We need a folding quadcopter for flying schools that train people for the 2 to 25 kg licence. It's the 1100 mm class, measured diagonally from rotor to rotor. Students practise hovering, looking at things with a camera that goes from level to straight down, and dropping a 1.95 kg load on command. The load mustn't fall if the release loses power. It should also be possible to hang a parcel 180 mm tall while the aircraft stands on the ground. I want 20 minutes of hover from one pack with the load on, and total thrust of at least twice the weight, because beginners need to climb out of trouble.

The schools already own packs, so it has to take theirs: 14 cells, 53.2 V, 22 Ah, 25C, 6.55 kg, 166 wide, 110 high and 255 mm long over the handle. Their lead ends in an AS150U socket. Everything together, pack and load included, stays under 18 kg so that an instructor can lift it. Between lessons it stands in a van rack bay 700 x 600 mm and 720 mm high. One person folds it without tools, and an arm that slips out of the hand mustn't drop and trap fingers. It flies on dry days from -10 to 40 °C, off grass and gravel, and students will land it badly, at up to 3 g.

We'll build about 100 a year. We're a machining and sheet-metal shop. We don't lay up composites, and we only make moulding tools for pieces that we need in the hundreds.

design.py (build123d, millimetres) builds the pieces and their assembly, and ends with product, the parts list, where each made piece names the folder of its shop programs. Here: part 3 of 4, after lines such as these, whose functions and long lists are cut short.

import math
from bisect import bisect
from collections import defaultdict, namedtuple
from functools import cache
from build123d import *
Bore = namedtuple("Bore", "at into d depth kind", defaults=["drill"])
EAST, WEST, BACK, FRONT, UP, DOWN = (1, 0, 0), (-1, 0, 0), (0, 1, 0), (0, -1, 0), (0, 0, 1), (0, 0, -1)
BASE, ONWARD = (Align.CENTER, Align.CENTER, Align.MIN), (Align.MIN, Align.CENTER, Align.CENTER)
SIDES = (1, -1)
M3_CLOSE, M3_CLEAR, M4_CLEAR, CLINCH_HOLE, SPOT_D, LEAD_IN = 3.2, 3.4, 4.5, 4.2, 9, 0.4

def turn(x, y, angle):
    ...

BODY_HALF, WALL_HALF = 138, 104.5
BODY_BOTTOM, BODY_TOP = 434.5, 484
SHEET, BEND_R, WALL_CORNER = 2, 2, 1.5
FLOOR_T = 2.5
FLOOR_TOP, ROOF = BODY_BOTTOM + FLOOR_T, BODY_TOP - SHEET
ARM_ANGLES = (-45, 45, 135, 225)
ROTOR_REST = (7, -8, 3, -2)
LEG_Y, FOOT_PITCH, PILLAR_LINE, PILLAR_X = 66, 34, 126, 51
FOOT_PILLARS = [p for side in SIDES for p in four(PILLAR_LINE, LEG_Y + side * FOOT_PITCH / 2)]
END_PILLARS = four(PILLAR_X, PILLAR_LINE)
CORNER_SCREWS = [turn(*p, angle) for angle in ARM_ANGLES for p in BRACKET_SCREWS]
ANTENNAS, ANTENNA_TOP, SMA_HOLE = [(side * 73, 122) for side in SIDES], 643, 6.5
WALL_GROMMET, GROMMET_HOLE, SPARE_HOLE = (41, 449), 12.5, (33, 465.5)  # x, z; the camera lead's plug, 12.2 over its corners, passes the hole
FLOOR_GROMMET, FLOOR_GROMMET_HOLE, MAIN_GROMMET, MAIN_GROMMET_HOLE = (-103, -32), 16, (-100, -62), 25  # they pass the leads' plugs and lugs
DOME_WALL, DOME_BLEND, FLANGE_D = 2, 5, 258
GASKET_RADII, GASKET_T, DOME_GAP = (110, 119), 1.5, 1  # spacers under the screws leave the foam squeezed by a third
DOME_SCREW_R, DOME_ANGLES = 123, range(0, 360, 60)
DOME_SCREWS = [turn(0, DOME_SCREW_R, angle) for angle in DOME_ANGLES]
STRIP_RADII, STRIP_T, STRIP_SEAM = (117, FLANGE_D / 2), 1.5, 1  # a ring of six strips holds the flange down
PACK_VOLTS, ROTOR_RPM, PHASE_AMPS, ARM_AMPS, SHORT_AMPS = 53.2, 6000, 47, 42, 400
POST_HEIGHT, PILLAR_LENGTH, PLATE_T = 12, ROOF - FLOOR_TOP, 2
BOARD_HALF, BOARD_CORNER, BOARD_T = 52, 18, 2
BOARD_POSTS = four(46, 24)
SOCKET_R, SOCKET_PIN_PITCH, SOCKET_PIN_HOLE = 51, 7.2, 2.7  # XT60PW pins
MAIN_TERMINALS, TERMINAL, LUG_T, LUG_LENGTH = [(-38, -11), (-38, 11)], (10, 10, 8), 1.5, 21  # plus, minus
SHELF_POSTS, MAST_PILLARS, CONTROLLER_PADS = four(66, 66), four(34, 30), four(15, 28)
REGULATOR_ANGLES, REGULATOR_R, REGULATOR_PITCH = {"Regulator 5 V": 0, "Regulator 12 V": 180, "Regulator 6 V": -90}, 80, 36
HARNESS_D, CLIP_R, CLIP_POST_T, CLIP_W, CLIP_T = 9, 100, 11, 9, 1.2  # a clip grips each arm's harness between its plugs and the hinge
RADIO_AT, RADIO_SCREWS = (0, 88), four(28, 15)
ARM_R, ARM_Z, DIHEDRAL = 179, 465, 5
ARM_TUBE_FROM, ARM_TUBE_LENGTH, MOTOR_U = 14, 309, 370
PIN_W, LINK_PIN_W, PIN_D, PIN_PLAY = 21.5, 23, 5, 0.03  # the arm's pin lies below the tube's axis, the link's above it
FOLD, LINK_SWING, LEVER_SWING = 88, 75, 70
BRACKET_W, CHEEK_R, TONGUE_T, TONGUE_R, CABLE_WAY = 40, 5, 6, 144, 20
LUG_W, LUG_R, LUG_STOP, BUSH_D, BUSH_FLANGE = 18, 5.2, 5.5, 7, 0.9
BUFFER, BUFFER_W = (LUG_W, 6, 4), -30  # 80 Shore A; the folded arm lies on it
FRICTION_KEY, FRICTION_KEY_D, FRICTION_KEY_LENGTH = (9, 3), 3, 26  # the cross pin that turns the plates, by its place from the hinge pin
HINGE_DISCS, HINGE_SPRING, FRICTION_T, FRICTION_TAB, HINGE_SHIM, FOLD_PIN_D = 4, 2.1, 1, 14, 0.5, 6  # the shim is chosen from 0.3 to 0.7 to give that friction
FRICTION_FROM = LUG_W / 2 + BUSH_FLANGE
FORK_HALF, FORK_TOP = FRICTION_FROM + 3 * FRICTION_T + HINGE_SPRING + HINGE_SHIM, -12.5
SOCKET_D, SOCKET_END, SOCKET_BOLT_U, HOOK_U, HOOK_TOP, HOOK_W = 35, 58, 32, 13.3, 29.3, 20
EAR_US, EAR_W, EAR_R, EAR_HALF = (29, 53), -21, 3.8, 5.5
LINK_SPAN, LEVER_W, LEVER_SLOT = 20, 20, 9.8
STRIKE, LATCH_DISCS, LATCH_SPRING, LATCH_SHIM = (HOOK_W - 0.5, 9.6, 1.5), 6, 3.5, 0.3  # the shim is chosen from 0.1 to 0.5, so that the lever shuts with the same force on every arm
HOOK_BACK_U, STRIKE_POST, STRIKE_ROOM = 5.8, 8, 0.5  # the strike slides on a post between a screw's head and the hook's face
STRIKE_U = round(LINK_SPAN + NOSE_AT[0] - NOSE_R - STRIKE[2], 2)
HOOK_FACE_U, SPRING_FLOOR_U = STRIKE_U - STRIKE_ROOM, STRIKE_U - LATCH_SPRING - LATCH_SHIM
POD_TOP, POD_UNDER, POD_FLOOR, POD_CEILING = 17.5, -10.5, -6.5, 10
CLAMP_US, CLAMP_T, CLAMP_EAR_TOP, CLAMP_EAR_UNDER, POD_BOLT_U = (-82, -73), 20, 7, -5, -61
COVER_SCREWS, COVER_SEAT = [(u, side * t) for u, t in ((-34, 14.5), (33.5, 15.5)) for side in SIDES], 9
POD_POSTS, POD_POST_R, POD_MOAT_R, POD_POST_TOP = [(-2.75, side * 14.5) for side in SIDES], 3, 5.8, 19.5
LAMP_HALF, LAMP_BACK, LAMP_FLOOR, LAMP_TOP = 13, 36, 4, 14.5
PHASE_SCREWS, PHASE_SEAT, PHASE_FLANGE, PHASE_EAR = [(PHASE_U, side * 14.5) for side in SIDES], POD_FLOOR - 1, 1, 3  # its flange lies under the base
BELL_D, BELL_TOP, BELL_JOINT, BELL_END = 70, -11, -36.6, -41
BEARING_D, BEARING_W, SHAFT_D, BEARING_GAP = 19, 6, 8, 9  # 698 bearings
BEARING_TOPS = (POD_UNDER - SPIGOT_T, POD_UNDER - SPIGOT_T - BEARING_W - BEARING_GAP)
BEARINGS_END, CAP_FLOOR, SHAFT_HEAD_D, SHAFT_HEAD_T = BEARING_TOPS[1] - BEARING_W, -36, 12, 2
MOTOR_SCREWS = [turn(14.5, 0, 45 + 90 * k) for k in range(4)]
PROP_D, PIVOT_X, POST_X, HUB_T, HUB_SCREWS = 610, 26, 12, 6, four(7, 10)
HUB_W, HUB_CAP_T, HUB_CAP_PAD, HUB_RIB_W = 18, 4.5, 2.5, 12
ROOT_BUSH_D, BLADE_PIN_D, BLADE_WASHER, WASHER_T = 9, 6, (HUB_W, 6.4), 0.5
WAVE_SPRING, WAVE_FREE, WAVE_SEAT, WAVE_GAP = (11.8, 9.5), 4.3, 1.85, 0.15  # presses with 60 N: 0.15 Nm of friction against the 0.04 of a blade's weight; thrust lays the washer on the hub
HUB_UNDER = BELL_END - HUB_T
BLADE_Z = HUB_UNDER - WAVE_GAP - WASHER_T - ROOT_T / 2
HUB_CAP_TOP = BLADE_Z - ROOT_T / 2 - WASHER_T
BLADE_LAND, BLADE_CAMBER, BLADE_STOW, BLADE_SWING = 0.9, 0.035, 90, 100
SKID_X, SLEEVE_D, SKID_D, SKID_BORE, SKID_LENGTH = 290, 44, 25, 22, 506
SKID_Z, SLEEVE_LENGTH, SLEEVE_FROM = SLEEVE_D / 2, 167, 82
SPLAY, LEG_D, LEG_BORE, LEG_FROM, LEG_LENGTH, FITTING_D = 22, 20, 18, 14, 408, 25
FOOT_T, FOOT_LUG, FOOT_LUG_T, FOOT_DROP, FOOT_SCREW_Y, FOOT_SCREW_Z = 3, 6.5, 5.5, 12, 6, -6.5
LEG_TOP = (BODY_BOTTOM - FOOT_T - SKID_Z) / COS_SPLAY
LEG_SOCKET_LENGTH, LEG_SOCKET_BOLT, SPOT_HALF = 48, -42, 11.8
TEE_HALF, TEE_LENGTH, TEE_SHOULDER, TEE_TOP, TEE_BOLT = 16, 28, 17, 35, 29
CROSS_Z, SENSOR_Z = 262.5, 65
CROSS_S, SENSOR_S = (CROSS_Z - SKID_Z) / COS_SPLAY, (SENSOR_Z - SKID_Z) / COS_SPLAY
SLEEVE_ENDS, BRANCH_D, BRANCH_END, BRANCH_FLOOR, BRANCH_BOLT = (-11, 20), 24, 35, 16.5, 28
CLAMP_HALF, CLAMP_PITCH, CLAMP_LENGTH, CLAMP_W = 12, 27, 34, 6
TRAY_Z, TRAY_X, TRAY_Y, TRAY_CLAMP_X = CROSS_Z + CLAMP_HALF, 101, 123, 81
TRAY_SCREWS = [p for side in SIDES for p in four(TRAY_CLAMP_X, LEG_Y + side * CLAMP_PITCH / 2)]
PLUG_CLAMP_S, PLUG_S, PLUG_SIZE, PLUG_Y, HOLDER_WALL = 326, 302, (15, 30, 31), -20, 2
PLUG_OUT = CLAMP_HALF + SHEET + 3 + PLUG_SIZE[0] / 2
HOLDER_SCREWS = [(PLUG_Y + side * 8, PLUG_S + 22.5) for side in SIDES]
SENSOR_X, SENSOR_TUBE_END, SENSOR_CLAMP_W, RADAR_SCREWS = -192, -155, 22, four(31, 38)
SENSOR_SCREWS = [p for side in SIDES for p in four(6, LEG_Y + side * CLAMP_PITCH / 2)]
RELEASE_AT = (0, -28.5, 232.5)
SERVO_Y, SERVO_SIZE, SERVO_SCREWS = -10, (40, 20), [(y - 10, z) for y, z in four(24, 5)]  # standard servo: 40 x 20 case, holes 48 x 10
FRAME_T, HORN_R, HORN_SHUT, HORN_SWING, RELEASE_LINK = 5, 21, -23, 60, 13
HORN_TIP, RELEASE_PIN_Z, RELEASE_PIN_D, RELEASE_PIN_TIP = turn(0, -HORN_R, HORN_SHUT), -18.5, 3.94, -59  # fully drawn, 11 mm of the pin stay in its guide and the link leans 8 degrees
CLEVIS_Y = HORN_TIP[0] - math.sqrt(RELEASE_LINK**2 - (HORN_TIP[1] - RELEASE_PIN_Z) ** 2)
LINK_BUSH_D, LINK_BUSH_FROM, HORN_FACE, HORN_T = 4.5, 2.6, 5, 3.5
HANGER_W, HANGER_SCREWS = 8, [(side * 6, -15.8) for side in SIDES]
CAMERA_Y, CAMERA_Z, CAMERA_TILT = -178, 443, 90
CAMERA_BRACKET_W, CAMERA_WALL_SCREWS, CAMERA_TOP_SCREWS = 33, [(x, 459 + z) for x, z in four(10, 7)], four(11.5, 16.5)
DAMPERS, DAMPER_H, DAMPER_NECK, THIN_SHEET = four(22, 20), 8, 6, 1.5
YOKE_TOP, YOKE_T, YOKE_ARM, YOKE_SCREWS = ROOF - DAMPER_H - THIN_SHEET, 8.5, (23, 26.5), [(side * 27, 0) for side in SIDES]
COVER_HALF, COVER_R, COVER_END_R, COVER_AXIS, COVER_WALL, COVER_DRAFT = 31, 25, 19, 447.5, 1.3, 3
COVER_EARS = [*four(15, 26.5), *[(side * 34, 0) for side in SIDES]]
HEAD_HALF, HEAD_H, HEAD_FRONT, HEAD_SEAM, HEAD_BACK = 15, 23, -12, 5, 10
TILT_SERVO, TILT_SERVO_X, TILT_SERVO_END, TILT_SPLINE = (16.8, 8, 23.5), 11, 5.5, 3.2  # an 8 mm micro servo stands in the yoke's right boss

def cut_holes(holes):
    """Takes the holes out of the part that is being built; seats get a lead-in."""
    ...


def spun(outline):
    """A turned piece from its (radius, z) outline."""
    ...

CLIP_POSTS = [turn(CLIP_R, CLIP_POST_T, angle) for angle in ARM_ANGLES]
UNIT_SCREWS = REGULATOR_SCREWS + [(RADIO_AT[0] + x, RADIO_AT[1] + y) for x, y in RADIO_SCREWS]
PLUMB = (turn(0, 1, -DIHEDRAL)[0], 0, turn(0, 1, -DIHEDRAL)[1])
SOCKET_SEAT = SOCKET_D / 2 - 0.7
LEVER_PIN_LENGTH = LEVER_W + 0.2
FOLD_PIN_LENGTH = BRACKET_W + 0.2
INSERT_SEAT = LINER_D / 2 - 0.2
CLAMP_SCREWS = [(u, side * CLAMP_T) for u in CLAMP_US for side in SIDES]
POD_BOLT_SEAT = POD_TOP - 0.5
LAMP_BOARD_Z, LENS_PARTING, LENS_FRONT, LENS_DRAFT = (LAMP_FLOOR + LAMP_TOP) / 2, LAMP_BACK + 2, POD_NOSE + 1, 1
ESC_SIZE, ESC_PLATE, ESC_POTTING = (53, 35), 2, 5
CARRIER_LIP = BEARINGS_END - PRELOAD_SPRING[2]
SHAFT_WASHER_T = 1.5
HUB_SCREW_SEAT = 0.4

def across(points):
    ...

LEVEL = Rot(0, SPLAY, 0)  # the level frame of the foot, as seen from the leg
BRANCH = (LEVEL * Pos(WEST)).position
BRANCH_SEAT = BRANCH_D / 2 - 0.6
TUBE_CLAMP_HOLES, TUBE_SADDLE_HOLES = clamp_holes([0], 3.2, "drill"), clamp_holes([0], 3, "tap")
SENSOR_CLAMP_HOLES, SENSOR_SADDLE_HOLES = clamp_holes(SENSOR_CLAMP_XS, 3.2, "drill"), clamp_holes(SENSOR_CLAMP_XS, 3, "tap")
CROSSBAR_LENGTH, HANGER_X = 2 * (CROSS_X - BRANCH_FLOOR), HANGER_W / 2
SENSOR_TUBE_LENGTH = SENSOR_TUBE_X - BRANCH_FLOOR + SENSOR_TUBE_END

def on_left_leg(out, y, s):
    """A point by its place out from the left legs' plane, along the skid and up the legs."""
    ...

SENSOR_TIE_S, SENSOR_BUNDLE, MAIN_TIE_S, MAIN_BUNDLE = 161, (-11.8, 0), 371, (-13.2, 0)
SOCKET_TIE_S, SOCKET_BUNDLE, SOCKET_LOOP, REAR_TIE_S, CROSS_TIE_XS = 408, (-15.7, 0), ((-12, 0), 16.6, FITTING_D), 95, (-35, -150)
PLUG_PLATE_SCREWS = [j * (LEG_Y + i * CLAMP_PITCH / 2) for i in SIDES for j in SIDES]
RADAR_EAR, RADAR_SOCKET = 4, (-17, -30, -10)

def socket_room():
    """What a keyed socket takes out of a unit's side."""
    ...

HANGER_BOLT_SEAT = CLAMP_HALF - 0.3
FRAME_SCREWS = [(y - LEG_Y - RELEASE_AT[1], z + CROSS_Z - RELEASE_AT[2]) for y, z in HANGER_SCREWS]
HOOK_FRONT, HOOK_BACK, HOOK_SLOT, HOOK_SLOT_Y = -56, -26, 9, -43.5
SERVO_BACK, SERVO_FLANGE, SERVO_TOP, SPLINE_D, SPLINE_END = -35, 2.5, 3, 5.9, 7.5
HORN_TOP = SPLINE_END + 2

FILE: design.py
def damped_plate(waist, holes, d):
    """Its ends bulge between the dampers, and its long edges are waisted."""
    corner, end, edge = 27, 33, 26.5
    with BuildPart() as part:
        with BuildSketch() as sketch:
            with BuildLine():
                for side in SIDES:
                    ThreePointArc((side * corner, -edge), (side * end, 0), (side * corner, edge))
                    Line((-corner, side * edge), (corner, side * edge))
            make_face()
            fillet(sketch.vertices(), 6)
            with Locations(*[(0, side * (edge - waist + 30)) for side in SIDES]):
                Circle(30, mode=Mode.SUBTRACT)
            with Locations(*DAMPERS):
                Circle(DAMPER_NECK / 2, mode=Mode.SUBTRACT)
            with Locations(*holes):
                Circle(d / 2, mode=Mode.SUBTRACT)
            SlotOverall(18, 8, mode=Mode.SUBTRACT)
        extrude(amount=THIN_SHEET)
    return part.part


@cache
def make_damper_plate():
    return damped_plate(3, CAMERA_TOP_SCREWS, M3_CLEAR)


@cache
def make_camera_plate():
    return damped_plate(2, YOKE_SCREWS, 2.4)


@cache
def make_camera_damper():
    neck, head, top = DAMPER_NECK / 2, 4.5, DAMPER_H / 2
    half = [(head + 0.4, 1.5), (head - 0.4, top), (neck, top), (neck, top + THIN_SHEET), (head, top + THIN_SHEET), (head - 0.5, top + THIN_SHEET + 1.2), (1.5, top + THIN_SHEET + 1.2)]
    return spun([*half, *[(r, -z) for r, z in reversed(half)]])


def cover_plan(inset):
    """The clear cover seen from above."""
    x, y = COVER_HALF - inset, COVER_END_R - inset
    with BuildSketch() as sketch:
        with BuildLine():
            for side in SIDES:
                ThreePointArc((-x, side * y), (0, side * (COVER_R - inset)), (x, side * y))
                Line((side * x, -y), (side * x, y))
        make_face()
        fillet(sketch.vertices(), 4 - inset)
    return sketch.sketch


YOKE_UNDER = YOKE_TOP - YOKE_T - CAMERA_Z
TILT_BOSS_D, TILT_SHAFT_D, IDLER_D, SMALL_PILOT = 19, 4, 3, 1.7
CAMERA_SOCKET, CAMERA_PLUG, CAMERA_WIRE_WAY = (9.5, 13.25, 4.5), (1.5, 11.75, 3.2), (10, 11, 3)  # 8-way 1.25 pitch pair: the socket, and what stands out of the mated plug
CAMERA_PLUG_AT = (COVER_HALF + 0.5 - CAMERA_SOCKET[0], 10.5, YOKE_UNDER + 3.4)  # the socket's back; the lead plugs in from outside


@cache
def make_camera_yoke():
    """Its origin lies on the tilt axis."""
    plan = cover_plan(-0.5)
    with BuildPart() as part:
        with BuildSketch(Plane.XY.offset(YOKE_UNDER)):
            add(plan)
            with Locations(*COVER_EARS):
                Circle(3)
        extrude(amount=YOKE_T - 2)
        with BuildSketch(Plane.XY.offset(YOKE_UNDER)):
            add(plan)
        extrude(amount=YOKE_T)
        with BuildSketch(Plane.XY.offset(YOKE_UNDER)):
            RectangleRounded(2 * YOKE_ARM[0] - 2, 28, 4)
        extrude(amount=YOKE_T - 2.5, mode=Mode.SUBTRACT)
        for side in SIDES:
            with BuildSketch(Plane.YZ.offset(side * YOKE_ARM[0])):
                Circle(TILT_BOSS_D / 2 + 0.5)
                Rectangle(TILT_BOSS_D + 1, YOKE_UNDER, align=(Align.CENTER, Align.MIN))
            extrude(amount=side * (YOKE_ARM[1] - YOKE_ARM[0]))
            with BuildSketch(Plane.YZ.offset(side * YOKE_ARM[0])):
                Circle(TILT_BOSS_D / 2)
            extrude(amount=side * (HEAD_HALF + 0.5 - YOKE_ARM[0]))
        with Locations((TILT_SERVO_X, 0, TILT_SERVO[2] - TILT_SERVO_END)):  # the servo slides up its slot
            Box(20, TILT_SERVO[1] + 0.2, 40, align=(Align.MIN, Align.CENTER, Align.MAX), mode=Mode.SUBTRACT)
        with Locations(CAMERA_PLUG_AT):
            Box(*[size + 0.3 for size in CAMERA_SOCKET], align=ONWARD, mode=Mode.SUBTRACT)
            Box(*CAMERA_WIRE_WAY, mode=Mode.SUBTRACT)
        top = YOKE_UNDER + YOKE_T
        cut_holes([*[Bore((x, y, top), DOWN, 10.5, 1.8) for x, y in DAMPERS], *[Bore((x, y, top), DOWN, SMALL_PILOT, 7) for x, y in YOKE_SCREWS],
                   *[Bore((x, y, YOKE_UNDER), UP, SMALL_PILOT, YOKE_T - 2) for x, y in COVER_EARS],
                   Bore((-YOKE_ARM[1], 0, 0), EAST, IDLER_D + 0.1, 12)])
    return part.part


COVER_TOP = YOKE_TOP - YOKE_T - COVER_AXIS
COVER_HOLES = [Bore((x, y, COVER_TOP), DOWN, 2.4, COVER_WALL) for x, y in COVER_EARS]


def cover_body(inset):
    """A trough with a round bottom; its walls lean out toward the rim."""
    lean, end = math.tan(math.radians(COVER_DRAFT)), COVER_HALF - inset
    with BuildPart() as part:
        for x, half in ((-COVER_HALF, COVER_END_R - inset), (0, COVER_R - inset), (COVER_HALF, COVER_END_R - inset)):
            r = (half - COVER_TOP * lean) * math.cos(math.radians(COVER_DRAFT))
            with BuildSketch(Plane.YZ.offset(x)):
                with BuildLine():
                    bottom = ThreePointArc(turn(-r, 0, COVER_DRAFT), (0, -r), turn(r, 0, -COVER_DRAFT))
                    Polyline(bottom @ 1, (half, COVER_TOP), (-half, COVER_TOP), bottom @ 0)
                make_face()
        loft()
        with BuildSketch(Plane.XZ):
            Polygon((end, COVER_TOP), (-end, COVER_TOP), (50 * lean - end, COVER_TOP - 50), (end - 50 * lean, COVER_TOP - 50), align=None)
        extrude(amount=2 * COVER_R, both=True, mode=Mode.INTERSECT)
        fillet([e for e in part.edges() if abs(e.center().X) > end - 3 and e.center().Z < COVER_TOP - 1], 4 - inset)
    return part.part


@cache
def cover_rim():
    plan = cover_plan(-0.5)
    with BuildSketch() as sketch:
        add(plan)
        with Locations(*COVER_EARS):
            Circle(3)
        fillet([v for v in sketch.vertices() if min(math.dist((v.X, v.Y), ear) for ear in COVER_EARS) < 3.01], 1.6)
    return sketch.sketch


@cache
def make_camera_cover():
    rim, outside, inside = cover_rim(), cover_body(0), cover_body(COVER_WALL)
    with BuildPart() as part:
        add(outside)
        with BuildSketch(Plane.XY.offset(COVER_TOP)):
            add(rim)
        extrude(amount=-COVER_WALL)
        add(inside, mode=Mode.SUBTRACT)
        cut_holes(COVER_HOLES)
    return part.part

def head_body(inset):
    side = TILT_SERVO[1] / 2 + 0.4 + inset
    with BuildPart() as part:
        with Locations((0, (HEAD_FRONT + HEAD_BACK) / 2, 0)):
            Box(2 * (HEAD_HALF - inset), HEAD_BACK - HEAD_FRONT - 2 * inset, HEAD_H - 2 * inset)
        fillet(part.edges().filter_by(Axis.Y), 4 - inset)
        chamfer([*part.edges().group_by(Axis.Y)[0], *part.edges().group_by(Axis.Y)[-1]], 2.2 - 0.6 * inset)
        with BuildSketch(Plane.YZ.offset(HEAD_BOSS - inset)):  # room for the servo over a quarter turn
            Circle(math.hypot(TILT_SERVO[1] / 2, TILT_SERVO_END) + 0.4 + inset)
            with Locations((-side, -side)):
                Rectangle(HEAD_H, HEAD_H, align=Align.MIN)
        extrude(amount=HEAD_HALF, mode=Mode.SUBTRACT)
    return part.part


LENS_D, HEAD_BOSS = 10, TILT_SERVO_X - 0.4


@cache
def make_camera_shell():
    with BuildPart() as part:
        add(head_body(0))
        add(head_body(1.5), mode=Mode.SUBTRACT)
        split(bisect_by=Plane.XZ.offset(-HEAD_SEAM), keep=Keep.TOP)
        for start, end in ((-HEAD_HALF, -HEAD_BOSS), (TILT_SERVO_X - TILT_SPLINE, HEAD_BOSS)):
            with BuildSketch(Plane.YZ.offset(start)):
                Circle(4)
            extrude(amount=end - start)
        with BuildSketch(Plane.YZ):  # takes the flats of the servo's shaft
            Circle(TILT_SHAFT_D / 2 + 0.05)
            Rectangle(TILT_SHAFT_D + 1, TILT_SHAFT_D - 1.1, mode=Mode.INTERSECT)
        extrude(amount=HEAD_HALF, mode=Mode.SUBTRACT)
        cut_holes([Bore((-HEAD_HALF, 0, 0), EAST, IDLER_D + 0.25, 5), Bore((0, HEAD_FRONT, 0), BACK, LENS_D + 0.3, 2)])
    return part.part


@cache
def make_camera_back():
    with BuildPart() as part:
        add(head_body(0))
        add(head_body(1.5), mode=Mode.SUBTRACT)
        split(bisect_by=Plane.XZ.offset(-HEAD_SEAM), keep=Keep.BOTTOM)
        cut_holes([Bore((0, HEAD_BACK, 0), FRONT, 3, 2)])
    return part.part


@cache
def make_camera_module():
    face = HEAD_FRONT + 1.5
    with BuildPart() as part:
        with Locations((0, face, 0)):
            Box(15, 12, 15, align=(Align.CENTER, Align.MIN, Align.CENTER))
        with BuildSketch(Plane.XZ.offset(-face)):
            Circle(LENS_D / 2)
        extrude(amount=3.5)
        cut_holes([Bore((0, face - 3.5, 0), BACK, 6, 0.8)])
    return part.part


@cache
def make_camera_plug():
    with BuildPart() as part:
        Box(*CAMERA_SOCKET, align=ONWARD)
        with Locations((CAMERA_SOCKET[0], 0, 0)):
            Box(*CAMERA_PLUG, align=ONWARD)
        with Locations(*[(CAMERA_SOCKET[0], side * CAMERA_PLUG[1] / 2, -CAMERA_PLUG[2] / 2) for side in SIDES]):  # keys
            Box(CAMERA_PLUG[0], 1.4, 2, align=ONWARD, mode=Mode.SUBTRACT)
    return part.part


@cache
def make_tilt_servo():
    with BuildPart() as part:
        with Locations((TILT_SERVO_X, 0, -TILT_SERVO_END)):
            Box(*TILT_SERVO, align=(Align.MIN, Align.CENTER, Align.MIN))
        fillet(part.edges().filter_by(Axis.X), 0.8)
        cut_holes([Bore((TILT_SERVO_X, 0, 0), EAST, TILT_SHAFT_D + 0.1, 7)])
    return part.part


@cache
def make_tilt_shaft():
    with BuildPart() as part:
        with BuildSketch(Plane.YZ.offset(TILT_SERVO_X - TILT_SPLINE)):
            Circle(TILT_SHAFT_D / 2)
        extrude(amount=TILT_SPLINE + 6.9)
        with Locations(*[(TILT_SERVO_X - 0.2, 0, side * (TILT_SHAFT_D - 0.6)) for side in SIDES]):
            Box(10, 5, TILT_SHAFT_D, align=(Align.MAX, Align.CENTER, Align.CENTER), mode=Mode.SUBTRACT)
    return part.part


# ---------------------------------------------------------------- bought units

def cased_unit(size, corner, holes=()):
    with BuildPart() as part:
        with BuildSketch():
            RectangleRounded(size[0], size[1], corner)
        extrude(amount=size[2])
        chamfer(part.edges().group_by(Axis.Z)[-1], 1)
        if holes:
            cut_holes([Bore((x, y, 0), UP, 3, UNIT_THREAD) for x, y in holes])
    return part.part


UNIT_THREAD, REGULATOR_SIZE, RADIO_SIZE, CONTROLLER_SIZE, CONTROLLER_PAD = 7, (26, 50, 14), (70, 44, 18), (50, 81, 16), 6
REGULATOR_HOLES, SOCKET_Z = [(0, side * REGULATOR_PITCH / 2) for side in SIDES], 7
REGULATOR_SOCKETS = [(-REGULATOR_SIZE[0] / 2, 0), (0, -REGULATOR_SIZE[1] / 2)]  # in, out
RADIO_SOCKETS = [(-RADIO_SIZE[0] / 2, -4), (-14, -RADIO_SIZE[1] / 2), (14, -RADIO_SIZE[1] / 2)]  # supply, flight controller, camera


def finned_unit(size, holes, count, sockets):
    with BuildPart() as part:
        add(cased_unit(size, 3, holes))
        with Locations((0, 0, size[2])), GridLocations(4, 1, count, 1):
            Box(2, size[1] - 14, 5, mode=Mode.SUBTRACT)
        with Locations(*[(x, y, SOCKET_Z) for x, y in sockets]):
            add(socket_room(), mode=Mode.SUBTRACT)
    return part.part


@cache
def make_regulator():
    return finned_unit(REGULATOR_SIZE, REGULATOR_HOLES, 5, REGULATOR_SOCKETS)


@cache
def make_radio():
    return finned_unit(RADIO_SIZE, RADIO_SCREWS, 13, RADIO_SOCKETS)


CONTROLLER_PORTS = [(x, y) for x in (-14, 0, 14) for y in (-32, -20, -8, 4)]


@cache
def make_flight_controller():
    with BuildPart() as part:
        add(cased_unit(CONTROLLER_SIZE, 6))
        with BuildSketch(Plane.XY.offset(CONTROLLER_SIZE[2])):  # keyed sockets
            with Locations(*CONTROLLER_PORTS):
                Rectangle(10, 4.5)
        extrude(amount=-4, mode=Mode.SUBTRACT)
        with Locations((0, CONTROLLER_SIZE[1] / 2, CONTROLLER_SIZE[2] / 2)):  # output pins, on a servo rail that is isolated from the controller's supply
            Box(40, 12, 9, mode=Mode.SUBTRACT)
    return part.part


@cache
def make_controller_pad():
    with BuildPart() as part:
        with BuildSketch():
            RectangleRounded(15, 15, 2)
        extrude(amount=CONTROLLER_PAD)
    return part.part


@cache
def make_satellite_receiver():
    return spun([(0, 0), (31, 0), (31, 10), (28, 15), (20, 17), (0, 17)])


ARM_PLUG = (31, 15.5, 8.3)


@cache
def make_arm_plug():  # XT60 pair
    with BuildPart() as part:
        with BuildSketch(Plane.YZ.offset(-3)) as section:
            Rectangle(*ARM_PLUG[1:], align=(Align.CENTER, Align.MIN))
            chamfer(section.vertices().group_by(Axis.X)[-1], 2.5)
        extrude(amount=ARM_PLUG[0])
    return part.part


@cache
def make_main_terminal():
    with BuildPart() as part:
        Box(*TERMINAL, align=BASE)
        cut_holes([Bore((0, 0, 0), UP, 5, TERMINAL[2])])
    return part.part


LUG_BARREL = 8


@cache
def make_main_lug():
    with BuildPart() as part:
        with BuildSketch():
            Circle(TERMINAL[0] / 2)
            Rectangle(LUG_LENGTH - 9, LUG_BARREL - 1, align=(Align.MAX, Align.CENTER))
            Circle(2.65, mode=Mode.SUBTRACT)
        extrude(amount=LUG_T)
        with BuildSketch(Plane.YZ.offset(-LUG_LENGTH)):
            with Locations((0, LUG_BARREL / 2 - 0.5)):
                Circle(LUG_BARREL / 2)
        extrude(amount=11)
    return part.part


@cache
def make_harness_clip():
    """Its origin lies under the harness, which runs along x."""
    with BuildPart() as part:
        with BuildSketch(Plane.YZ):
            Rectangle(CLIP_POST_T + 4, 2 * CLIP_T, align=Align.MIN)
            with Locations((0, HARNESS_D / 2 + CLIP_T)):
                Circle(HARNESS_D / 2 + CLIP_T)
                Circle(HARNESS_D / 2, mode=Mode.SUBTRACT)
        extrude(amount=CLIP_W / 2, both=True)
        cut_holes([Bore((0, CLIP_POST_T, 0), UP, M3_CLEAR, 2 * CLIP_T)])
    return part.part


JACK_TOP, JACK_UNDER = 10, -SHEET - 7


@cache
def make_antenna():
    length = ANTENNA_TOP - BODY_TOP - 2
    with BuildPart() as part:
        add(spun([(0, 0), (6, 0), (6.5, 1), (6.5, 17), (5.5, 18), (5.5, 28), (0, 28)]))
        for z, width, thick in ((28, 9.8, 9.4), (36, 11.5, 9), (48, 12, 6), (length - 5, 11.5, 4.6), (length - 2.4, 10, 4.2), (length - 0.7, 6.4, 3.4), (length, 3, 2)):
            with BuildSketch(Plane.XY.offset(z)):
                RectangleRounded(width, thick, 0.47 * thick)
        loft(ruled=True)
        cut_holes([Bore((0, 0, 0), UP, 6.35, JACK_TOP - 1)])
    return part.part


@cache
def make_antenna_jack():  # SMA bulkhead, 1/4-36; its origin is the deck's top face
    with BuildPart() as part:
        with BuildSketch(Plane.XY.offset(-SHEET)):
            RegularPolygon(4, 6, major_radius=False)
        extrude(amount=-2.5)
        with Locations((0, 0, -SHEET)):
            Cylinder(6.35 / 2, JACK_TOP + SHEET, align=BASE)
        with Locations((0, 0, JACK_UNDER)):
            Cylinder(2.2, 5, align=BASE)
    return part.part


@cache
def make_antenna_nut():
    with BuildPart() as part:
        with BuildSketch():
            RegularPolygon(4, 6, major_radius=False)
            Circle(6.35 / 2, mode=Mode.SUBTRACT)
        extrude(amount=2)
    return part.part


def grommet(hole, bore, wall):
    r, lip = hole / 2, hole / 2 + 1.7
    return spun([(bore / 2, -2), (lip - 0.8, -2), (lip, -1), (lip, 0), (r, 0), (r, wall), (lip, wall), (lip, wall + 1), (lip - 0.8, wall + 2), (bore / 2, wall + 2)])


@cache
def make_wall_grommet():
    return grommet(GROMMET_HOLE, 6, SHEET)


@cache
def make_floor_grommet():
    return grommet(FLOOR_GROMMET_HOLE, 12, FLOOR_T)


@cache
def make_main_grommet():
    return grommet(MAIN_GROMMET_HOLE, 19, FLOOR_T)


# ---------------------------------------------------------------- standard parts

CAP_HEADS = {3: (5.5, 3, 2.5), 4: (7, 4, 3)}  # ISO 4762: head, height, key
BUTTON_HEADS = {3: (5.7, 1.65, 2), 4: (7.6, 2.2, 2.5), 5: (9.5, 2.75, 3)}  # ISO 7380


def screw(d, length, head, key):
    with BuildPart() as part:
        add(spun([(0, -length), (0.38 * d, -length), (d / 2, 0.12 * d - length), (d / 2, 0), *head, (0, head[-1][1])]))
        with BuildSketch(Plane.XY.offset(head[-1][1])):
            RegularPolygon(key / 2, 6, major_radius=False)
        extrude(amount=-0.55 * head[-1][1], mode=Mode.SUBTRACT)
    return part.part


@cache
def cap_screw(d, length):
    across_head, high, key = CAP_HEADS[d]
    return screw(d, length, [(across_head / 2, 0), (across_head / 2, 0.9 * high), (0.45 * across_head, high)], key)


@cache
def button_screw(d, length):
    across_head, high, key = BUTTON_HEADS[d]
    return screw(d, length, [(across_head / 2, 0), (across_head / 2, 0.15 * high), (0.45 * across_head, 0.42 * high), (0.62 * key, high)], key)


@cache
def tapping_screw():
    with BuildPart() as part:
        add(spun([(0, -6.5), (0.2, -6.5), (1.1, -4.74), (1.1, 0), (2.1, 0), (2.1, 1.06), (1.4, 1.83), (0, 1.83)]))
        with Locations((0, 0, 1.83)):
            Box(2, 0.5, 2, mode=Mode.SUBTRACT)
            Box(0.5, 2, 2, mode=Mode.SUBTRACT)
    return part.part


@cache
def lock_nut():
    with BuildPart() as part:
        with BuildSketch():
            RegularPolygon(2.75, 6, major_radius=False)
        extrude(amount=2.4)
        add(spun([(0, 2.4), (2.6, 2.4), (2.2, 4), (0, 4)]))
        Cylinder(1.5, 10, mode=Mode.SUBTRACT)
    return part.part


@cache
def clinch_nut():
    return spun([(1.5, -0.9), (2.1, -0.9), (2.1, 0), (3.15, 0), (3.15, 1.5), (1.5, 1.5)])


PILLAR_THREAD = 12


@cache
def pillar():
    with BuildPart() as part:
        with BuildSketch():
            RegularPolygon(2.75, 6, major_radius=False)
        extrude(amount=PILLAR_LENGTH)
        cut_holes([Bore((0, 0, 0), UP, 3, PILLAR_THREAD), Bore((0, 0, PILLAR_LENGTH), DOWN, 3, PILLAR_THREAD)])
    return part.part


@cache
def dowel(d, length):
    return spun([(0, 0), (0.4 * d, 0), (d / 2, d / 10), (d / 2, length - d / 10), (0.4 * d, length), (0, length)])


# ---------------------------------------------------------------- where each copy goes, in the order of assembly

PLACES, BODIES, JOINS = defaultdict(list), defaultdict(list), []
JOINTS, DRIVES, STOPS, FOLLOWERS, SPRINGS, CABLES = [], [], [], [], [], []
HERE = Pos()


def spot(place, *point):
    return [round(v, 3) for v in (place * Pos(*point)).position]


def heading(place, way):
    return [round(v, 5) for v in ((place * Pos(way)).position - place.position).normalized()]


def facing(at, way, x=None):
    return Location(Plane(Vector(at), x_dir=x, z_dir=way))


def level(points, z, way=UP):
    return [facing((x, y, z), way) for x, y in points]


def within(frame, places):
    return [frame * place for place in places]


def last(name, back=0):
    return f"{name}-{len(PLACES[name]) - back}"


def fit(name, places, body="frame", way=UP, travel=25, join=None):
    """Places copies of a piece and gives their steps. way: where they come from, in the piece's own frame; join: (copy, how)."""
    steps = []
    for place in places if isinstance(places, list) else [places]:
        PLACES[name].append(place)
        BODIES[body].append(last(name))
        if join:
            JOINS.append([last(name), *join])
        if steps and steps[-1]["from"] == heading(place, way):
            steps[-1]["put"].append(last(name))
        else:
            steps.append({"put": [last(name)], "from": heading(place, way), "travel": travel})
    return steps


def together(first, *others):
    """The parts of one bought unit go in at once."""
    return [{**first[0], "put": [copy for steps in (first, *others) for step in steps for copy in step["put"]]}]


def group(name, steps, way, travel):
    return [{"group": name, "steps": steps}, {"put": ["@" + name], "from": list(way), "travel": travel}]


def washed(screw_name, places, body="frame"):
    return fit("Washer M3", places, body) + fit(screw_name, [place * Pos(0, 0, 0.5) for place in places], body)


def bolted(screw_name, places, grip, body="frame"):
    return fit(screw_name, places, body, travel=grip + 10) + fit("Lock nut M3", [place * facing((0, 0, -grip), DOWN) for place in places], body, travel=10)


def body_steps():
    steps = fit("Bottom deck", Pos(0, 0, BODY_BOTTOM))
    deck = last("Bottom deck")
    steps += fit("Standoff", level(BOARD_POSTS + CLIP_POSTS, BODY_BOTTOM), way=DOWN, join=(deck, "press"))
    steps += fit("Main grommet", Pos(*MAIN_GROMMET, BODY_BOTTOM), join=(deck, "snap"))
    steps += fit("Floor grommet", Pos(*FLOOR_GROMMET, BODY_BOTTOM), join=(deck, "snap"))
    for angle in ARM_ANGLES:
        steps += fit("Corner bracket", arm_frame(angle), way=PLUMB)
        steps += fit("Cable bush", arm_frame(angle) * facing((0, 0, 0), EAST, BACK), join=(last("Corner bracket"), "snap"))
        steps += fit("Fold buffer", arm_frame(angle) * facing((-LUG_STOP, 0, BUFFER_W), EAST, BACK), join=(last("Corner bracket"), "glue"))
    steps += fit("Cap screw M3x8", level(CORNER_SCREWS, BODY_BOTTOM, DOWN))
    steps += fit("Pillar", level(FOOT_PILLARS + END_PILLARS, FLOOR_TOP))
    steps += fit("Cap screw M3x8", level(END_PILLARS, BODY_BOTTOM, DOWN))
    steps += fit("Leg foot", [foot_frame(side, y) for side in SIDES for y in (-LEG_Y, LEG_Y)], way=DOWN)
    steps += fit("Cap screw M3x12", level(FOOT_PILLARS, BODY_BOTTOM - FOOT_T, DOWN))
    for name, angle in REGULATOR_ANGLES.items():
        steps += fit(name, regulator_frame(angle))
    steps += fit("Radio", Pos(*RADIO_AT, FLOOR_TOP))
    steps += fit("Button screw M3x8", level(UNIT_SCREWS, BODY_BOTTOM, DOWN))
    board = fit("Power board", Pos(0, 0, BOARD_TOP - BOARD_T))
    board += fit("Arm plug", [Rot(0, 0, angle) * Pos(SOCKET_R, 0, BOARD_TOP) for angle in ARM_ANGLES], join=(last("Power board"), "solder"))  # only the socket is soldered; the harness's plug pulls out
    board += fit("Main terminal", level(MAIN_TERMINALS, BOARD_TOP), join=(last("Power board"), "solder"))
    return steps + group("board", board, UP, 60) + fit("Button screw M3x6", level(BOARD_POSTS, BOARD_TOP))


BOARD_TOP = BODY_BOTTOM + POST_HEIGHT + BOARD_T


def regulator_frame(angle):
    return Rot(0, 0, angle) * Pos(REGULATOR_R, 0, FLOOR_TOP)


def wiring_steps():
    """The main leads come up through the floor with their lugs on; the arms' harnesses are plugged in and clipped down."""
    lugs, posts = BOARD_TOP + TERMINAL[2], BODY_BOTTOM + POST_HEIGHT
    steps = fit("Main lug", level(MAIN_TERMINALS, lugs)) + fit("Button screw M5x8", level(MAIN_TERMINALS, lugs + LUG_T))
    steps += fit("Harness clip", [Rot(0, 0, angle) * Pos(CLIP_R, 0, posts) for angle in ARM_ANGLES])
    return steps + fit("Button screw M3x8", level(CLIP_POSTS, posts + 2 * CLIP_T))


def arm_frame(angle):
    return Rot(0, 0, angle) * Pos(ARM_R, 0, ARM_Z) * Rot(0, -DIHEDRAL, 0)


def leg_frame(side, y):
    """Origin on the skid's axis, z up the leg, x outward."""
    return Pos(side * SKID_X, y, SKID_Z) * Rot(0, 0, 90 - 90 * side) * Rot(0, -SPLAY, 0)


def foot_frame(side, y):
    return leg_frame(side, y) * Pos(0, 0, LEG_TOP) * LEVEL


def ahead(frame, at, seat):
    """A bolt through a fitting from the aircraft's front."""
    return facing(Vector(spot(frame, *at)) + (0, -seat, 0), FRONT)


def gear_steps():
    steps = []
    for y, bar in ((-LEG_Y, "Front crossbar"), (LEG_Y, "Rear crossbar")):
        trestle = fit(bar, facing((-CROSSBAR_LENGTH / 2, y, CROSS_Z), EAST, DOWN))
        if y < 0:
            trestle += fit("Release hanger", Pos(0, y, CROSS_Z), way=EAST, travel=200)
            trestle += bolted("Button screw M3x30", [facing((HANGER_X, y - HANGER_BOLT_SEAT, CROSS_Z), FRONT)], 2 * HANGER_BOLT_SEAT)
        for side in SIDES:
            leg = leg_frame(side, y)
            clamp, socket = leg * Pos(0, 0, CROSS_S), leg * Pos(0, 0, LEG_TOP)
            trestle += fit("Crossbar clamp", clamp, way=tuple(-BRANCH))
            trestle += fit("Leg tube" if side > 0 else "Sensor leg tube", leg * Pos(0, 0, LEG_FROM), travel=280)
            trestle += fit("Leg socket", socket, travel=35)
            trestle += bolted("Button screw M3x30", [ahead(clamp, (0, 0, 0), SPOT_HALF), ahead(socket, (0, 0, LEG_SOCKET_BOLT), SPOT_HALF)], 2 * SPOT_HALF)
            trestle += bolted("Button screw M3x30", [ahead(clamp, BRANCH * BRANCH_BOLT, BRANCH_SEAT)], 2 * BRANCH_SEAT)
            if side < 0:
                low = leg * Pos(0, 0, SENSOR_S)
                trestle += fit("Crossbar clamp", low, way=DOWN, travel=60)
                trestle += fit("Sensor tube", facing((SENSOR_TUBE_END - SENSOR_TUBE_LENGTH, y, SENSOR_Z), EAST, DOWN))
                trestle += bolted("Button screw M3x30", [ahead(low, (0, 0, 0), SPOT_HALF)], 2 * SPOT_HALF)
                trestle += bolted("Button screw M3x30", [ahead(low, BRANCH * BRANCH_BOLT, BRANCH_SEAT)], 2 * BRANCH_SEAT)
            trestle += fit("Skid tee", leg, way=DOWN)
            trestle += bolted("Button screw M3x30", [leg * facing((SPOT_HALF, 0, TEE_BOLT), EAST)], 2 * SPOT_HALF)
        steps += group(bar.replace("crossbar", "trestle").lower(), trestle, (0, math.copysign(1, y), 0), 40)
    steps += fit("Tube cap", facing((SENSOR_TUBE_END, LEG_Y, SENSOR_Z), EAST), join=(last("Sensor tube"), "press"))  # stretched on
    for side in SIDES:
        steps += fit("Skid tube", leg_frame(side, 0) * facing((0, -SKID_LENGTH / 2, 0), BACK, EAST), travel=SKID_LENGTH)
        steps += fit("Button screw M3x5", [leg_frame(side, y) * facing((TEE_HALF, 0, 0), EAST) for y in (-LEG_Y, LEG_Y)])
        for name, end in (("Front sleeve", -1), ("Rear sleeve", 1)):
            steps += fit(name, facing((side * SKID_X, end * SLEEVE_FROM, SKID_Z), (0, end, 0)), travel=180, join=(last("Skid tube"), "press"))  # stretched on
    return steps


def clamp_pair(name, place, tube, holes):
    """The saddle is tapped through: the clamp's screws enter it from one side, those of the plate that it carries from the other."""
    under = place * Rot(180, 0, 0)
    steps = fit(name + " saddle", place, join=(tube, "clamp")) + fit(name + " clamp", under, join=(tube, "clamp"))
    return steps + fit("Button screw M3x18", [under * Pos(hole.at) for hole in holes])


def carrier_steps():
    steps = []
    for y, bar in ((-LEG_Y, "Front crossbar"), (LEG_Y, "Rear crossbar")):
        for side in SIDES:
            steps += clamp_pair("Tube", Pos(side * TRAY_CLAMP_X, y, CROSS_Z), last(bar), TUBE_CLAMP_HOLES)
    steps += fit("Battery tray", Pos(0, 0, TRAY_Z), travel=170)
    steps += fit("Button screw M3x6", level(TRAY_SCREWS, TRAY_Z + SHEET))
    steps += fit("Battery pad", [Pos(0, side * (LEG_Y + 5), TRAY_Z + SHEET) for side in SIDES], join=(last("Battery tray"), "glue"))
    top = Pos(SENSOR_X, 0, SENSOR_Z + CLAMP_HALF)
    for back, y in ((1, -LEG_Y), (0, LEG_Y)):
        steps += clamp_pair("Sensor", Pos(SENSOR_X, y, SENSOR_Z), last("Sensor tube", back), SENSOR_CLAMP_HOLES)
    plate = fit("Sensor plate", top) + fit("Clinch nut", within(top, level(RADAR_SCREWS, SHEET)), join=(last("Sensor plate"), "press"))
    steps += group("sensor plate", plate, UP, 25) + fit("Button screw M3x6", within(top, level(SENSOR_SCREWS, SHEET)))
    steps += fit("Radar", top, way=DOWN) + fit("Cap screw M3x8", within(top, level(RADAR_SCREWS, -RADAR_EAR, DOWN)))
    out, up = on_left_leg(1, 0, 0) - on_left_leg(0, 0, 0), on_left_leg(0, 0, 1) - on_left_leg(0, 0, 0)
    for back, y in ((1, -LEG_Y), (0, LEG_Y)):
        steps += clamp_pair("Tube", facing(on_left_leg(0, y, PLUG_CLAMP_S), out, up), last("Sensor leg tube", back), TUBE_CLAMP_HOLES)
    plug = facing(on_left_leg(PLUG_OUT, PLUG_Y, PLUG_S), up, out) * Rot(180, 0, 0)
    steps += fit("Plug plate", facing(on_left_leg(CLAMP_HALF, 0, PLUG_CLAMP_S), out, FRONT))
    steps += fit("Button screw M3x6", [facing(on_left_leg(CLAMP_HALF + SHEET, y, PLUG_CLAMP_S), out) for y in PLUG_PLATE_SCREWS])
    steps += fit("Plug holder", plug * Rot(180, 0, 0), way=EAST)
    steps += bolted("Button screw M3x12", [facing(on_left_leg(CLAMP_HALF + SHEET + 4, y, s), out) for y, s in HOLDER_SCREWS], SHEET + 4)
    ties = [(name, facing(on_left_leg(0, y, s), up, out) * Rot(180, 0, 0), on) for name, y, s, on in (
        ("Sensor lead tie", -LEG_Y, SENSOR_TIE_S, "Sensor leg tube-1"), ("Sensor lead tie", LEG_Y, REAR_TIE_S, "Sensor leg tube-2"),
        ("Main lead tie", -LEG_Y, MAIN_TIE_S, "Sensor leg tube-1"), ("Socket tie", -LEG_Y, SOCKET_TIE_S, "Leg socket-2"))]
    for name, place, on in [*ties, *[("Sensor lead tie", facing((x, -LEG_Y, CROSS_Z), EAST, FRONT), "Front crossbar-1") for x in CROSS_TIE_XS]]:
        fit(name, place, join=(on, "tie"))
        steps.append({"put": [last(name)], "in_place": "tied"})
    return steps + together(fit("Main plug", plug, way=BACK, travel=32, join=(last("Plug holder"), "glue")), fit("Plug cap", plug))


def release_steps():
    at = Pos(*RELEASE_AT)
    clevis, tip = Vector(0, CLEVIS_Y, RELEASE_PIN_Z), Vector(0, *HORN_TIP)
    steps = fit("Release frame", at)
    steps += together(fit("Servo gearcase", at, way=WEST), fit("Release servo", at), fit("Servo lid", at), fit("Servo shaft", at, "horn"))
    steps += fit("Cap screw M3x8", within(at, [facing((-FRAME_T - SERVO_FLANGE, y, z), WEST) for y, z in SERVO_SCREWS]))
    steps += fit("Release pin", at * facing(clevis, FRONT, EAST), "release pin", way=DOWN, travel=40)
    steps += fit("Link bush", at * facing(clevis + (LINK_BUSH_FROM, 0, 0), EAST), "release pin")
    steps += fit("Release link", at * facing((clevis + tip) / 2 + (LINK_BUSH_FROM + 0.2, 0, 0), EAST, tip - clevis), "release link")
    steps += fit("Button screw M3x8", at * facing(clevis + (HORN_FACE, 0, 0), EAST), "release pin")
    steps += fit("Link bush", at * facing(tip + (LINK_BUSH_FROM, 0, 0), EAST), "horn")
    steps += fit("Servo horn", at, "horn", way=EAST) + fit("Button screw M3x8", at * facing((HORN_TOP, 0, 0), EAST), "horn")
    steps += bolted("Button screw M3x12", [at * facing(tip + (HORN_FACE + HORN_T, 0, 0), EAST)], HORN_FACE + HORN_T - LINK_BUSH_FROM, "horn")
    travel = turn(0, -HORN_R, HORN_SHUT + HORN_SWING)
    JOINTS.extend([{"name": "release", "type": "hinge", "on": "frame", "moves": "horn", "at": list(RELEASE_AT), "axis": list(EAST), "range": [0, HORN_SWING]},
                   {"name": "release link", "type": "hinge", "on": "horn", "moves": "release link", "at": spot(at, tip + (4, 0, 0)), "axis": list(EAST)},
                   {"name": "release pin", "type": "slide", "on": "frame", "moves": "release pin", "at": spot(at, 0, HOOK_BACK - 6, RELEASE_PIN_Z), "axis": list(BACK),
                    "range": [0, round(travel[0] - math.sqrt(RELEASE_LINK**2 - (travel[1] - RELEASE_PIN_Z) ** 2) - CLEVIS_Y + 0.1, 1)]}])
    DRIVES.append({"joint": "release", "by": ["Servo gearcase-1", "Servo shaft-1"], "rated": 0.6, "peak": 1.8, "speed": 375})
    return group("release", steps, WEST, 30) + fit("Cap screw M3x12", within(at, [facing((HANGER_W, y, z), EAST) for y, z in FRAME_SCREWS]))


def motor_steps(n, pod):
    arm, rotor, spin = f"arm {n}", f"rotor {n}", pod * Rot(0, 0, 90 + ROTOR_REST[n - 1])
    bell = fit("Bell cap", spin, rotor)
    cap = last("Bell cap")
    bell += fit("Motor shaft", spin, rotor, DOWN, 35, (cap, "press")) + fit("Flux ring", spin, rotor, join=(cap, "press"))
    bell += fit("Magnet ring", spin, rotor, join=(last("Flux ring"), "glue")) + fit("Shaft collar", spin * Pos(0, 0, CAP_FLOOR), rotor, travel=30)
    steps = fit("Stator carrier", pod, arm)

    def bearing(top):
        place = pod * Pos(0, 0, top - BEARING_W)
        return together(fit("Bearing outer ring", place, arm), fit("Bearing inner ring", place, rotor))

    steps += fit("Preload spring", pod * Pos(0, 0, CARRIER_LIP), arm, travel=30)
    steps += bearing(BEARING_TOPS[1]) + fit("Inner spacer", pod * Pos(0, 0, BEARING_TOPS[1]), rotor) + bearing(BEARING_TOPS[0])
    JOINS.append([last("Bearing outer ring"), last("Stator carrier"), "glue"])
    steps += together(fit("Stator", pod, arm, DOWN, join=(last("Stator carrier"), "glue")), fit("Phase plug", pod, arm))
    steps += fit("Pod base", pod, arm) + fit("Button screw M4x10", within(pod, level(MOTOR_SCREWS, POD_FLOOR)), arm)
    steps += fit("Button screw M3x6", within(pod, level(PHASE_SCREWS, PHASE_SEAT)), arm) + group(f"bell {n}", bell, heading(pod, DOWN), 35)
    steps += fit("Shaft washer", spin * Pos(0, 0, BEARING_TOPS[0]), rotor) + fit("Button screw M4x8", spin * Pos(0, 0, BEARING_TOPS[0] + SHAFT_WASHER_T), rotor)
    steps += fit("Blanking plug", pod * Pos(0, 0, POD_FLOOR), arm, join=(last("Pod base"), "press"))
    JOINTS.append({"name": rotor, "type": "hinge", "on": arm, "moves": rotor, "at": spot(pod, 0, 0, BEARING_TOPS[1]), "axis": heading(pod, UP)})
    DRIVES.append({"joint": rotor, "by": [last("Stator"), last("Magnet ring")], "rated": 1.3, "peak": 3, "speed": 6 * ROTOR_RPM})
    return steps


def hinge_pin(name, frame, u, w, width, body):
    steps = fit(name, frame * facing((u, 0, w), BACK), body, travel=width + 2)
    return steps + washed("Cap screw M3x6", [frame * facing((u, side * width / 2, w), (0, side, 0)) for side in SIDES], body)


def fold_pin_steps(frame, arm):
    """Washers, plates and discs slide into the fork unloaded; the pin's screw then draws them tight, and the cross pin ties the plates to the lug."""
    def across(side, t, x=EAST):
        return frame * facing((0, side * t, -PIN_W), (0, side, 0), x)

    steps = []
    for side in SIDES:
        steps += fit("Friction washer", across(side, FRICTION_FROM), way=(1, side, 0))
        steps += fit("Friction plate", across(side, FRICTION_FROM + FRICTION_T, (FRICTION_KEY[0], 0, FRICTION_KEY[1])), arm, way=(1, 2 * side, 0))
    for name, t, sides in (("Friction washer", FRICTION_FROM + 2 * FRICTION_T, SIDES), ("Hinge shim", FORK_HALF - HINGE_SHIM, [-1]), ("Hinge spring", FRICTION_FROM + 3 * FRICTION_T, SIDES)):
        for side in sides:
            steps += fit(name, across(side, t), way=(1, side, 0))
    steps += fit("Fold pin", across(1, (FOLD_PIN_LENGTH - BRACKET_W) / 2), travel=FOLD_PIN_LENGTH + 2)
    steps += washed("Cap screw M3x6", [across(-1, BRACKET_W / 2), across(1, FOLD_PIN_LENGTH - BRACKET_W / 2)])
    key = frame * facing((FRICTION_KEY[0], -FRICTION_KEY_LENGTH / 2, FRICTION_KEY[1] - PIN_W), BACK)
    steps += fit("Friction pin", key, arm, travel=FRICTION_KEY_LENGTH + 2, join=(last("Arm socket"), "press"))
    JOINS.extend([last("Friction plate", k), last("Friction pin"), "press"] for k in range(len(SIDES)))
    return steps


def strike_steps(n, frame, socket):
    arm, strike, head = f"arm {n}", f"strike {n}", HOOK_BACK_U + STRIKE_POST

    def along(u):
        return frame * facing((u, 0, LINK_PIN_W), EAST, BACK)

    steps = fit("Strike post", along(HOOK_BACK_U), arm, DOWN, join=(socket, "press"))
    steps += fit("Latch shim", along(SPRING_FLOOR_U), arm) + fit("Latch spring", along(STRIKE_U - LATCH_SPRING), arm)
    steps += fit("Latch strike", along(STRIKE_U), strike) + fit("Button screw M3x5", along(head), arm)
    ends = [-STRIKE_ROOM, round(head - STRIKE_U - STRIKE[2], 2)]
    JOINTS.append({"name": strike, "type": "slide", "on": arm, "moves": strike, "at": spot(frame, STRIKE_U + STRIKE[2] / 2, 0, LINK_PIN_W), "axis": heading(frame, EAST), "range": ends})
    STOPS.extend({"joint": strike, "at": at, "between": [last("Latch strike"), other]} for at, other in zip(ends, (socket, last("Button screw M3x5"))))
    FOLLOWERS.append({"joint": strike, "between": [last("Latch strike"), f"Latch lever-{n}"], "toward": 1})
    SPRINGS.append({"copy": last("Latch spring"), "from": [arm, spot(frame, STRIKE_U - LATCH_SPRING, 0, LINK_PIN_W)], "to": [strike, spot(frame, STRIKE_U, 0, LINK_PIN_W)]})
    return steps


def liner_steps(name, place, z, way, body):
    steps = fit(name, place, body)
    steps += fit("Insert M3", [place * facing((side * INSERT_SEAT, 0, z), (side, 0, 0)) for side in SIDES], body, travel=6, join=(last(name), "press"))
    return group(last(name).lower(), steps, heading(place, way), 40)

def arm_steps(n, angle):
    frame, arm, link, lever = arm_frame(angle), f"arm {n}", f"link {n}", f"lever {n}"
    pod, bracket = frame * Pos(MOTOR_U, 0, 0), f"Corner bracket-{n}"
    steps = fit("Arm socket", frame, arm)
    socket = last("Arm socket")
    steps += fit("Hinge bush", [frame * facing((0, side * LUG_W / 2, -PIN_W), (0, side, 0)) for side in SIDES], arm, join=(socket, "press"))
    steps += strike_steps(n, frame, socket)
    caught = [f"Latch lever-{n}", last("Latch strike")]
    tube = fit("Arm tube", frame * facing((ARM_TUBE_FROM, 0, 0), EAST, UP), arm, join=(socket, "clamp"))
    tube += liner_steps("Socket liner", frame * facing((0, 0, 0), EAST, BACK), SOCKET_BOLT_U, DOWN, arm) + liner_steps("Pod liner", pod * facing((0, 0, 0), EAST, UP), POD_BOLT_U, UP, arm)
    steps += group(f"tube {n}", tube, heading(frame, EAST), 55)
    steps += washed("Cap screw M3x8", [frame * facing((SOCKET_BOLT_U, side * SOCKET_SEAT, 0), (0, side, 0)) for side in SIDES], arm)
    steps += fit("Cap screw M3x10", [frame * facing((u, EAR_HALF, EAR_W), BACK) for u in EAR_US], arm)
    JOINTS.append({"name": f"fold {n}", "type": "hinge", "on": "frame", "moves": arm, "at": spot(frame, 0, 0, -PIN_W), "axis": heading(frame, BACK), "range": [0, FOLD],  # the hinge's friction holds the arm where it is let go, and a hand folds it
                   "after": {lever: LEVER_SWING, link: LINK_SWING, f"rotor {n}": -ROTOR_REST[n - 1], f"blade {n}a": BLADE_STOW, f"blade {n}b": -BLADE_STOW}, "holds_by": caught})
    steps += group(f"motor {n}", motor_steps(n, pod), heading(pod, DOWN), 30)
    cover = fit("Pod cover", pod, arm)
    lid = last("Pod cover")
    cover += fit("Speed controller", pod, arm, DOWN) + fit("Button screw M3x8", within(pod, level(POD_POSTS, POD_CEILING - ESC_PLATE, DOWN)), arm)
    cover += fit("Lamp board", pod * facing((LAMP_BACK, 0, LAMP_BOARD_Z), EAST, BACK), arm, join=(lid, "glue")) + fit("Lamp lens", pod, arm, EAST, join=(lid, "glue"))
    steps += group(f"pod cover {n}", cover, heading(pod, UP), 30)
    JOINS.extend([[last("Arm tube"), lid, "clamp"], [last("Arm tube"), last("Pod base"), "clamp"]])
    steps += fit("Cap screw M3x16", within(pod, level(COVER_SCREWS, COVER_SEAT)), arm) + washed("Cap screw M3x16", within(pod, level(CLAMP_SCREWS, CLAMP_EAR_UNDER, DOWN)), arm)
    steps += washed("Cap screw M3x8", [pod * facing((POD_BOLT_U, 0, side * POD_BOLT_SEAT), (0, 0, side)) for side in SIDES], arm)
    steps = group(arm, steps, heading(frame, EAST), 30) + fold_pin_steps(frame, arm)
    steps += fit("Latch link", frame * Pos(0, 0, LINK_PIN_W), link) + hinge_pin("Hinge pin", frame, 0, LINK_PIN_W, BRACKET_W, "frame")
    steps += fit("Latch lever", frame * Pos(LINK_SPAN, 0, LINK_PIN_W), lever, EAST) + hinge_pin("Lever pin", frame, LINK_SPAN, LINK_PIN_W, LEVER_PIN_LENGTH, lever)
    JOINTS.extend([{"name": link, "type": "hinge", "on": "frame", "moves": link, "at": spot(frame, 0, 0, LINK_PIN_W), "axis": heading(frame, FRONT), "range": [0, LINK_SWING],  # over a folded arm it can sink 3 degrees more
                    "after": {lever: LEVER_SWING}, "holds_by": caught},
                   {"name": lever, "type": "hinge", "on": link, "moves": lever, "at": spot(frame, LINK_SPAN, 0, LINK_PIN_W), "axis": heading(frame, FRONT), "range": [0, LEVER_SWING],
                    "holds_by": caught}])
    STOPS.extend([{"joint": f"fold {n}", "at": at, "between": [socket, other]} for at, other in ((0, bracket), (FOLD, f"Fold buffer-{n}"))])
    STOPS.extend([{"joint": link, "at": at, "between": [last("Latch link"), other]} for at, other in ((0, socket), (LINK_SWING, bracket))])
    STOPS.extend([{"joint": lever, "at": at, "between": [last("Latch lever"), last("Latch link")]} for at in (0, LEVER_SWING)])
    return steps


def propeller_steps(n, angle, sense):
    spin, rotor = arm_frame(angle) * Pos(MOTOR_U, 0, 0) * Rot(0, 0, 90 + ROTOR_REST[n - 1]), f"rotor {n}"
    steps = fit("Prop hub", spin * Pos(0, 0, HUB_UNDER), rotor)
    hub = last("Prop hub")
    for end, turned in (("a", 0), ("b", 180)):
        pivot, blade = spin * Rot(0, 0, turned) * Pos(PIVOT_X, 0, 0), f"blade {n}{end}"
        name = "Blade CCW" if sense > 0 else "Blade CW"
        steps += fit("Blade pin", pivot * facing((0, 0, BELL_END), DOWN), rotor, join=(hub, "press"))
        steps += fit("Wave spring", pivot * Pos(0, 0, HUB_UNDER - WAVE_GAP), rotor, DOWN) + fit("Blade washer", pivot * facing((0, 0, HUB_UNDER - WAVE_GAP), DOWN), blade)
        moulding = fit("Blade bush", pivot * Pos(0, 0, BLADE_Z), blade) + fit(name, pivot * Pos(0, 0, BLADE_Z), blade, join=(last("Blade bush"), "overmould"))
        steps += group(blade, moulding, heading(spin, DOWN), 25)
        steps += fit("Blade washer", pivot * facing((0, 0, HUB_CAP_TOP + WASHER_T), DOWN), rotor)
        JOINTS.append({"name": blade, "type": "hinge", "on": rotor, "moves": blade, "at": spot(pivot, 0, 0, BLADE_Z), "axis": heading(spin, UP),
                       "range": [-BLADE_SWING, BLADE_SWING], "holds_by": [last("Wave spring"), last("Blade washer", 1)]})
    posts = [(side * POST_X, 0) for side in SIDES]
    steps += fit("Hub post", within(spin, level(posts, HUB_UNDER, DOWN)), rotor) + fit("Hub cap", spin * Pos(0, 0, HUB_CAP_TOP - HUB_CAP_T), rotor, DOWN)
    steps += fit("Cap screw M3x18", within(spin, level(posts, HUB_CAP_TOP - HUB_CAP_T + HUB_SCREW_SEAT, DOWN)), rotor)
    return group(f"propeller {n}", steps, heading(spin, DOWN), 20) + fit("Button screw M3x10", within(spin, level(HUB_SCREWS, HUB_UNDER, DOWN)), rotor)


SHELF_Z = ROOF + POST_HEIGHT
CONTROLLER_Z, MAST_Z = SHELF_Z + PLATE_T + CONTROLLER_PAD, SHELF_Z + PLATE_T + PILLAR_LENGTH


def deck_steps():
    deck = fit("Top deck", Pos(0, 0, ROOF))
    top = last("Top deck")
    deck += fit("Clinch nut", level(DOME_SCREWS, ROOF, DOWN) + [facing((x, SHEET - BODY_HALF, z), BACK) for x, z in CAMERA_WALL_SCREWS], join=(top, "press"))
    deck += fit("Standoff", level(SHELF_POSTS, ROOF), way=DOWN, join=(top, "press"))
    deck += fit("Wall grommet", facing((WALL_GROMMET[0], SHEET - BODY_HALF, WALL_GROMMET[1]), FRONT), join=(top, "snap"))
    deck += fit("Antenna jack", level(ANTENNAS, BODY_TOP), way=DOWN) + fit("Antenna nut", level(ANTENNAS, BODY_TOP))
    steps = [{"group": "top deck", "steps": deck}, {"put": ["@top deck"], "from": list(UP), "travel": 80}]
    return steps + washed("Cap screw M3x8", level(CORNER_SCREWS + FOOT_PILLARS + END_PILLARS, BODY_TOP))


def dome_steps():
    seat = BODY_TOP + DOME_GAP + DOME_WALL
    shelf = fit("Shelf", Pos(0, 0, SHELF_Z))
    shelf += fit("Controller pad", level(CONTROLLER_PADS, SHELF_Z + PLATE_T), join=(last("Shelf"), "glue")) + fit("Flight controller", Pos(0, 0, CONTROLLER_Z))
    JOINS.extend([last("Flight controller"), last("Controller pad", k), "glue"] for k in range(len(CONTROLLER_PADS)))  # the pads are self-adhesive on both faces
    shelf += fit("Pillar", level(MAST_PILLARS, SHELF_Z + PLATE_T)) + fit("Button screw M3x8", level(MAST_PILLARS, SHELF_Z, DOWN))
    shelf += fit("Receiver plate", Pos(0, 0, MAST_Z)) + fit("Button screw M3x8", level(MAST_PILLARS, MAST_Z + PLATE_T))
    shelf += fit("Satellite receiver", Pos(0, 0, MAST_Z + PLATE_T), join=(last("Receiver plate"), "glue"))  # double-sided tape
    steps = group("shelf", shelf, UP, 30) + fit("Button screw M3x6", level(SHELF_POSTS, SHELF_Z + PLATE_T))
    steps += fit("Dome gasket", Pos(0, 0, BODY_TOP), travel=90, join=(last("Top deck"), "glue")) + fit("Dome spacer", level(DOME_SCREWS, BODY_TOP))
    steps += fit("Dome", Pos(0, 0, BODY_TOP + DOME_GAP), travel=90) + fit("Dome strip", [Pos(0, 0, seat) * Rot(0, 0, angle) for angle in DOME_ANGLES])
    steps += washed("Cap screw M3x10", level(DOME_SCREWS, seat + STRIP_T))
    return steps + fit("Antenna", [Pos(x, y, BODY_TOP + 2) for x, y in ANTENNAS])
